**Kick-off: needle roller and cage assembly for a manual gearbox**

We make replacement gearbox bearings. Rebuilders need one that carries a free-running gear on its shaft. We expect to sell 200,000 a year.

**Where it fits**
- The journal is 28 h5 and the gear's bore is 34 G6. Both are hardened and ground, and serve as raceways.
- The journal lies between a collar and a 32 mm land on a one-piece shaft. The faces are 37 mm apart, to H11.
- The gear slides on last, over the land. Its bore has a 0.5 mm lead-in chamfer.
- A fitter must be able to place the bearing by hand, without tools, and lift it off again at the next rebuild.

**Duty**
- For life, count a central radial load of 6 kN at 2,000 rpm between gear and shaft, for 1,000 hours L10 to ISO 281.
- Shocks reach 20 kN radially. Keep a static safety factor of 2 to ISO 76.
- There is no thrust.
- It runs in splashed gearbox oil that carries some wear debris, from -30 to +140 °C.

**Other targets**
- No roller may drop out, inward or outward, while the bearing is handled loose.
- Anything that does not carry the gear's load should stand 0.15 mm clear of journal and bore.
- Mass: 60 g at most.
- Factory cost: aim for 8 dollars a bearing.

**Our shop**
Our presses drive shaped punches only along their main axes. Please plan around that, as there is no budget for a special press.

---

**What 3 mm of room allows**

Journal and bore leave (34 − 28) / 2 = 3 mm, so the rollers are 3 mm in diameter and run directly on both, on a pitch radius of 15.5 mm. With a roller of exactly 3 mm, the fits G6 and h5 leave 0.009 to 0.034 mm of running clearance.

The life target is 2,000 × 60 × 1,000 = 120 million turns, which at 6 kN needs a dynamic rating of 6 × 120^0.3 = 25 kN. The shocks need 2 × 20 = 40 kN static.

I place rollers every 20 degrees, 18 to a row, each 12.8 mm long with 0.3 mm rounded edges, so 12.2 mm carries load. One such row rates about 18 kN and lasts (18/6)^(10/3) = 39 million turns, a third of what is asked. Two rows give 1.1 × 84 × (2 × 12.2)^(7/9) × 18^(3/4) × 3^(29/27) = 31.5 kN, which I count as 31 kN. The static rating is 44 × (1 − 3/31) × 36 × 12.2 × 3 = 52 kN.

A single row of long rollers would also use the width. But between two 3.5 mm end rings the cage bars would then span 29.7 mm instead of 13.1 mm, and a bar of the same section would be (29.7/13.1)³, nearly 12 times, as supple. I keep two rows, with a centre ring between them. Three rings of 3.5 mm and two pockets of 13.1 mm make 36.7 mm, which leaves 0.3 mm of end float in the 37 mm room.

**Getting it round the journal**

Collar and land stop a closed ring. A steel ring with one slit would have to spread over the 32 mm land, which takes its mean radius from 15.95 to about 17.8 mm. In a 1.8 mm wall that strains the surface by 0.9 × (1/15.95 − 1/17.8) = 0.6%, while a hardened core yielding at 900 MPa takes only 900/206,000 = 0.44% elastically. Polyamide would stretch that far, but bearing cages of it are usually kept below about 120 °C, and this oil reaches 140 °C.

So the cage comes apart. Two halves would fit the journal, but the edges of a half shell stand parallel to the press stroke, where a die cannot press a profile into them. The edges of a third stand 60 degrees from the crown and still face the punch. I choose three equal segments, each with six pockets a row. The joints run down the middle of a bar, so the roller spacing stays even.

The segments are not fastened to each other; the gear's bore encloses them. Each joint is 0.3 mm wide. If all three segments settle 0.15 mm onto the journal, a joint closes by 2 × 0.15 × sin 60° = 0.26 mm, so they do not wedge, as they would with joints of 0.2 mm.

**A thin strip that reaches both sides of the roller**

To hold a roller both ways, the cage needs metal well outside and well inside the pitch circle. A machined sleeve from 28.3 to 33.7 mm diameter would do it, but it weighs about 45 g. With 25 g of rollers that breaks the 60 g limit, and cutting it from solid works against the cost aim.

A straight 1.8 mm strip that runs on the bore is light, but at the pocket edge its inner face lies only 0.525 mm inside the pitch circle. Allowing for 0.15 mm of float and 0.05 mm of side play, the gap there must be at least 2 × (√(1.5² − 0.375²) + 0.05) = 3.00 mm, which holds nothing.

So I crank the bars. Their ends stay level with the rings at 16.85 mm radius and their middles sink by 0.9 mm. The 1.8 mm strip then covers 2.7 mm of height, from 14.15 to 16.85 mm radius, with 0.15 mm to spare at journal and bore. Sunk by a full 1 mm, it would have only 0.10 mm at each, 0.05 mm less than the brief asks.

**Guiding and holding are separate jobs**

Each pocket has four flat guide faces, 3.1 mm apart, on the slopes of the bars where these cross the pitch circle. Where the pocket walls are radial, a roller pushes them squarely there, without being forced in or out. It has 0.1 mm of play across and 0.3 mm along.

Outside, four lips stand 2.75 mm apart and overlap the roller by 0.125 mm a side. Dents in the bar ends push out the metal for them before hardening. Inside, two tabs stand 2.93 mm apart, an overlap of 0.035 mm a side. They sit at mid-span, where the bars spring most, so a roller snaps in from inside and nothing is bent over afterwards.

The tabs begin 0.75 mm inside the pitch circle, and the undersides of the lips 0.6 mm outside it. With the cage 0.15 mm off centre the tabs are still 0.08 mm from a centred roller, and the lips 0.07 mm. The guide faces, at 0.05 mm, touch first. Lips 0.05 mm further in would come within 0.05 mm of the roller too, and the guide faces would no longer be sure to do so. Beyond the lips the pocket widens to 3.7 mm, which leaves 0.35 mm beside the roller for oil and debris.

**Making 600,000 segments and 7.2 million rollers**

The segments are 16MnCr5 strip. I estimate 640 MPa in a bar as a roller snaps past; soft mild strip would stay bent. Blanks are sheared from coil, curled and cranked in one die, and trimmed. The slopes keep the strip's full thickness and their bends are rounded.

The pockets follow the forming, so that it cannot distort them: pilot holes, tabs, lips, then the window. An indexing mandrel turns the shell so that the outer columns are broached radially. The two columns beside the crown are punched along the press axis, so their walls lean 10 degrees, with the same play.

Case-hardening goes only 0.12 mm deep. The half bars at the joints are narrowest at their inner edge, 0.48 mm, so 0.48 − 0.24 = 0.24 mm of tough core remains there. The rims of the lips are 0.39 mm thick and keep 0.15 mm. The segments are then tumbled and blackened, and their end faces ground.

The rollers are 100Cr6, cropped from wire, squared in a header, hardened through, ground and polished. Each flank falls by 0.006 mm over the last 1.5 mm, to ease the edge stress. We buy only coil and wire.

**Assembly**

All the rollers of one bearing come from one 2-micrometre diameter group, so that they share the load. Twelve are snapped into each segment from inside, and the three segments are run together between a master shaft and ring. In the gearbox the fitter lays the segments round the oiled journal, holds the lower ones up and slides the gear over.

**Check against the brief**

- **Raceways and width:** met. It is 28 mm under the rollers, 34 mm over them and 36.7 mm wide in a 37 mm room.
- **Life:** met by calculation. (31/6)^(10/3) = 238 million turns, or about 2,000 hours.
- **Shock:** met by calculation, 52/20 = 2.6.
- **Temperature:** met. Every piece is steel, tempered above 140 °C.
- **Debris:** to be tested in dirty oil.
- **Rollers held both ways:** met as drawn, with gaps of 2.75 and 2.93 mm against 3 mm. The tab gap must be held to 0.02 mm. I estimate a snap-in push of 240 N at a full bar and 50 N at a half bar, to be tried on first parts.
- **Clearance of 0.15 mm:** met as drawn, with the cage centred. It is 17 − 16.85 = 0.15 mm at the bore and 14.15 − 14 = 0.15 mm at the journal. In running, the loose segments use up this room and rest on the bore.
- **Fitting by hand:** to be tested. With the lowest segment resting on the bore, a loose roller hangs 0.15 + 0.30 = 0.45 mm outside it, inside the 0.5 mm chamfer by only 0.05 mm. That holds for radial pockets. In the leaning ones, beside the crown, the lip rims are 2.75/cos 10° = 2.79 mm apart along the cage, and the roller hangs about 0.15 + 0.35 = 0.50 mm out, level with the chamfer's edge. There only the roller's own 0.3 mm rounded edge helps it in; if trials show that this is not enough, their lips must be reshaped to hold it higher. Lifting off is met: once the gear is away, nothing fastens the three segments.
- **Mass:** met, 53 g against 60 g at most.
- **Cost:** not costed, so the 8 dollars are not shown; material, press work, broaching, hardening and grinding have yet to be priced. Pressed strip, headed rollers and the absence of fasteners serve it. Broaching eight windows a segment works against it, and a radial piercing press would be much cheaper per piece.

Other weak spots remain. The half bars are the most easily bent part of the cage. In the leaning pockets a loose roller drops about 0.55 mm inward, against 0.43 mm elsewhere. The forming die will need correcting for springback on trial sets until they run freely; the model shows the shape that the segments must then have.

design.py (build123d, millimetres) builds the pieces and their assembly, and ends with product, the parts list, where each made piece names the folder of its shop programs. Its other words: bodies: what moves as one, the first standing still; joints: a tree, each at 0 in the pose drawn; loose: taken away before the rest moves; order: each copy with the way it comes from, and how far; show: about six seconds of the product at work; part_of: the larger machine; yearly: how many are made in a year; spec: the ratings, loads, sizes and flows of such a product.

FILE: design.py
"""Double-row needle roller and cage assembly 28 x 34 x 37, split into three segments.

Radial ratings to ISO 281 and ISO 76: 31 kN dynamic, 52 kN static.
"""
import math

from build123d import *


# Needle rollers with flat ends. They run on a journal 28 h5 and in a gear bore 34 G6, which leads in with a chamfer of 0.5 at least
SHAFT_D = 28
ROLLER_D = 3
ROLLER_L = 12.8
ROLLER_EDGE = 0.3
RELIEF = 0.006          # the flank falls by this much toward each end, against edge stress
RELIEF_L = 1.5

# Cage: case-hardened and blackened, then its end faces are ground. It has 0.15 of room to the bore, on which it runs, and 0.15 to the journal
CAGE_STEEL = "case-hardening steel 16MnCr5"
SEGMENTS = 3
POCKETS = 6             # in each row of a segment
CAGE_R = 16.85
STRIP = 1.8
RING_W = 3.5
CHAMFER = 0.3           # outside and inside
JOINT_GAP = 0.3
JOINT_ANGLE = 95        # of the rear joint; each joint runs down the middle of a bar

# Bars: a raised end, a slope and a sunken middle
BAR_END = 2.6
SLOPE_L = 1.3
SINK = 0.9
BAR_STEP = 0.15         # the raised ends are coined thinner than the rings, from inside
BEND_R = STRIP / 2

# Pockets: wherever the segment floats, its rollers touch the guide faces only, and are clear of lips and tabs.
# All are drawn radial; the walls of the two middle columns are punched 10 degrees off that, with the same play
POCKET_L = 13.1
POCKET_W = 3.7
POCKET_CORNER = 0.4
GUIDE_W = 3.1           # between the flat guide faces, which cross the pitch circle on the slopes and run on under the lips
GUIDE_Z = 3.3           # where they begin, from the pocket's middle

# Four lips stop a roller falling outward; they are formed before hardening
LIP_W = 2.75            # between opposite lips
LIP_AT = 1.75           # from the pocket's end
LIP_R = 0.75
LIP_ROOT = 0.6          # a lip's underside leaves its guide face so far outside the pitch circle
LIP_SLOPE = 30          # of that underside

# Two tabs stop it falling inward. It is snapped in past them from inside: they stand at mid-span, where the bars spring most
TAB_W = 2.93            # between them, held to 0.02
TAB_L = 1.8
TAB_OFFSET = 0.75       # they are ironed down to so far inside the pitch circle

# Staking dents: two wedges on each end of a bar, deepest at the rib between them, which run out at the rims of the lips
RIB_W = 0.8
DENT_L = 1.2
DENT_W = 1.1
DENT_DEPTH = 0.35

PITCH_R = (SHAFT_D + ROLLER_D) / 2
WIDTH = 3 * RING_W + 2 * POCKET_L
SPAN = 360 / SEGMENTS
ARC = SPAN - math.degrees(JOINT_GAP / PITCH_R)
STEP = SPAN / POCKETS
LIP_Z = POCKET_L / 2 - LIP_AT
ROWS = [RING_W + POCKET_L / 2, WIDTH - RING_W - POCKET_L / 2]
POCKET_ANGLES = [(k + 0.5) * STEP - SPAN / 2 for k in range(POCKETS)]
SEGMENT_ANGLES = [JOINT_ANGLE + (k + 0.5) * SPAN for k in range(SEGMENTS)]


def radial(angle, r=1, z=0):
    return (r * math.cos(math.radians(angle)), r * math.sin(math.radians(angle)), z)


def section():
    """Through the wall, x outward and y up: three rings, and two bands that are cranked inward."""
    bore, end = CAGE_R - STRIP, POCKET_L / 2 + BAR_STEP
    top = POCKET_L / 2 - BAR_END
    foot = top - SLOPE_L
    lead = STRIP * math.tan(math.atan(SINK / SLOPE_L) / 2)  # keeps the slopes one strip thick
    outer = [(CAGE_R - SINK, foot), (CAGE_R, top)]
    inner = [(bore - SINK, foot + lead), (bore + BAR_STEP, top + lead + BAR_STEP * SLOPE_L / SINK), (bore + BAR_STEP, end), (bore, end)]

    def in_rows(half):
        return [(r, row + side * z) for row in ROWS for side in (-1, 1) for r, z in half[::side]]

    with BuildSketch() as wall:
        Polygon((bore, 0), (CAGE_R, 0), *in_rows(outer), (CAGE_R, WIDTH), (bore, WIDTH), *in_rows(inner)[::-1], align=None)
        fillet([v for v in wall.vertices() if any(abs(v.Y - row) < POCKET_L / 2 for row in ROWS)], BEND_R)
        levels = wall.vertices().group_by(Axis.Y)
        chamfer(levels[0] + levels[-1], CHAMFER)
    return wall.sketch


def window():
    """Outline of a pocket, y along the roller: two tabs, four guide faces with their lips, and corners that let oil through."""
    with BuildSketch() as outline:
        RectangleRounded(POCKET_W, POCKET_L, POCKET_CORNER)
        with GridLocations(LIP_W + 2 * LIP_R, 2 * LIP_Z, 2, 2):
            Circle(LIP_R, mode=Mode.SUBTRACT)
        with GridLocations(GUIDE_W + 2 * POCKET_CORNER, LIP_Z + GUIDE_Z, 2, 2):
            SlotCenterToCenter(LIP_Z - GUIDE_Z, 2 * POCKET_CORNER, rotation=90, mode=Mode.SUBTRACT)
        with GridLocations(TAB_W + 2 * POCKET_CORNER, 0, 2, 1):
            SlotOverall(TAB_L, 2 * POCKET_CORNER, rotation=90, mode=Mode.SUBTRACT)
    return outline.sketch


def dent(side):
    """The two staking dents on that side of the pocket on +X."""
    rib, rim = -side * RIB_W / 2, -side * (RIB_W / 2 + DENT_W)
    with BuildPart() as wedges:
        with BuildSketch(*[Pos(0, 0, z) * Rot(0, 0, side * STEP / 2) for z in (-LIP_Z, LIP_Z)]):
            Polygon((CAGE_R - DENT_DEPTH, rib), (CAGE_R, rib), (CAGE_R, rim), align=None)
        extrude(amount=DENT_L / 2, both=True)
    return wedges.part


def pocket():
    """The room of the pocket on +X: the window, cleared over the tabs and under the lips, and its dents."""
    outline, dents = window(), [dent(side) for side in (-1, 1)]
    with BuildPart() as room:
        with BuildSketch(Plane.YZ.offset(PITCH_R)):
            add(outline)
        extrude(amount=ROLLER_D, both=True)
        with BuildSketch(Plane.YZ.offset(PITCH_R - TAB_OFFSET)):
            Rectangle(POCKET_W, 2 * TAB_L)
        extrude(amount=STRIP)
        with BuildSketch(*[Plane.XY.offset(z) for z in (-LIP_Z, LIP_Z)]):
            with Locations((PITCH_R + LIP_ROOT, 0)):
                Rectangle(STRIP, GUIDE_W, align=(Align.MAX, Align.CENTER))
                Trapezoid(GUIDE_W, STRIP, 90 - LIP_SLOPE, rotation=-90, align=(Align.CENTER, Align.MIN))
        extrude(amount=LIP_R, both=True)
        add(dents)
    return room.part


def make_cage_segment():
    wall, room = section(), pocket()
    with BuildPart() as segment:
        with BuildSketch(Plane.XZ.rotated((0, 0, -ARC / 2))):
            add(wall)
        revolve(axis=Axis.Z, revolution_arc=ARC)
        with Locations([Pos(0, 0, row) * Rot(0, 0, angle) for row in ROWS for angle in POCKET_ANGLES]):
            add(room, mode=Mode.SUBTRACT)
    return segment.part


def make_roller():
    r, end = ROLLER_D / 2, ROLLER_L / 2
    half = [(r, end - RELIEF_L), (r - RELIEF, end), (0, end)]
    with BuildPart() as roller:
        with BuildSketch(Plane.XZ) as profile:
            Polygon(*[(x, -z) for x, z in half[::-1]], *half, align=None)
            fillet(profile.vertices().group_by(Axis.X)[1], ROLLER_EDGE)
        revolve(axis=Axis.Z)
    return roller.part


# Each roller by its number: its segment, its angle and its height
SEATS = dict(enumerate([(s, middle + angle, row) for s, middle in enumerate(SEGMENT_ANGLES, 1)
                        for row in ROWS for angle in POCKET_ANGLES], 1))

if __name__ == "__main__":
    segment, roller = make_cage_segment(), make_roller()
    assembly = Compound(children=[
        *[Rot(0, 0, middle) * segment for middle in SEGMENT_ANGLES],  # Cage segment
        *[Pos(radial(angle, PITCH_R, z)) * roller for _, angle, z in SEATS.values()],  # Roller
    ])

ROLLER_TURN = 360 * SHAFT_D / ROLLER_D     # of a roller in its pocket, for one turn of the cage round the journal
LIFT_OFF = 10

product = {
    "name": "Double-row split needle roller and cage assembly",
    "yearly": 200000,
    "part_of": "manual gearbox",
    "pieces": {
        "Cage segment": {"folder": "cage_segment", "material": CAGE_STEEL, "finish": "blackened steel"},
        "Roller": {"folder": "roller", "material": "bearing steel 100Cr6", "finish": "polished steel"},
    },
    "bodies": {
        **{f"segment {s}": [f"Cage segment-{s}"] for s in range(1, SEGMENTS + 1)},
        **{f"roller {n}": [f"Roller-{n}"] for n in SEATS},
    },
    "joints": [
        # The segments are not joined: the gear's bore keeps them on the journal, and without it each lifts right off
        *[{"name": f"split {s}", "type": "slide", "on": "segment 1", "moves": f"segment {s}", "at": radial(middle, PITCH_R, WIDTH / 2),
           "axis": radial(middle), "range": [0, LIFT_OFF], "loose": True} for s, middle in enumerate(SEGMENT_ANGLES[1:], 2)],
        # Each roller is snapped in between lips, tabs and rings; journal and bore, which drive it, belong to the gearbox
        *[{"name": f"needle {n}", "type": "hinge", "on": f"segment {s}", "moves": f"roller {n}", "at": radial(angle, PITCH_R, z),
           "axis": [0, 0, 1]} for n, (s, angle, z) in SEATS.items()],
    ],
    # The rollers of one bearing come from one 2 micron group, and are snapped in from inside
    "order": [step for s, middle in enumerate(SEGMENT_ANGLES, 1) for step in (
        {"group": f"loaded segment {s}", "steps": [
            {"put": [f"Cage segment-{s}"]},
            *[{"put": [f"Roller-{n}"], "from": radial(angle, -1), "travel": 2 * ROLLER_D} for n, (of, angle, _) in SEATS.items() if of == s]]},
        {"put": [f"@loaded segment {s}"], "from": radial(middle), "travel": CAGE_R})],
    "show": [
        {"move": {f"needle {n}": ROLLER_TURN for n in SEATS}, "seconds": 4, "steady": True},
        {"move": {"split 2": LIFT_OFF, "split 3": LIFT_OFF}, "seconds": 1},
        {"move": {"split 2": 0, "split 3": 0}, "seconds": 1},
    ],
    # The rated load goes from bore to journal through the rollers alone, so none is put on the cage
    "spec": {"size": [SHAFT_D + 2 * ROLLER_D, SHAFT_D + 2 * ROLLER_D, WIDTH], "grams": 53},
}
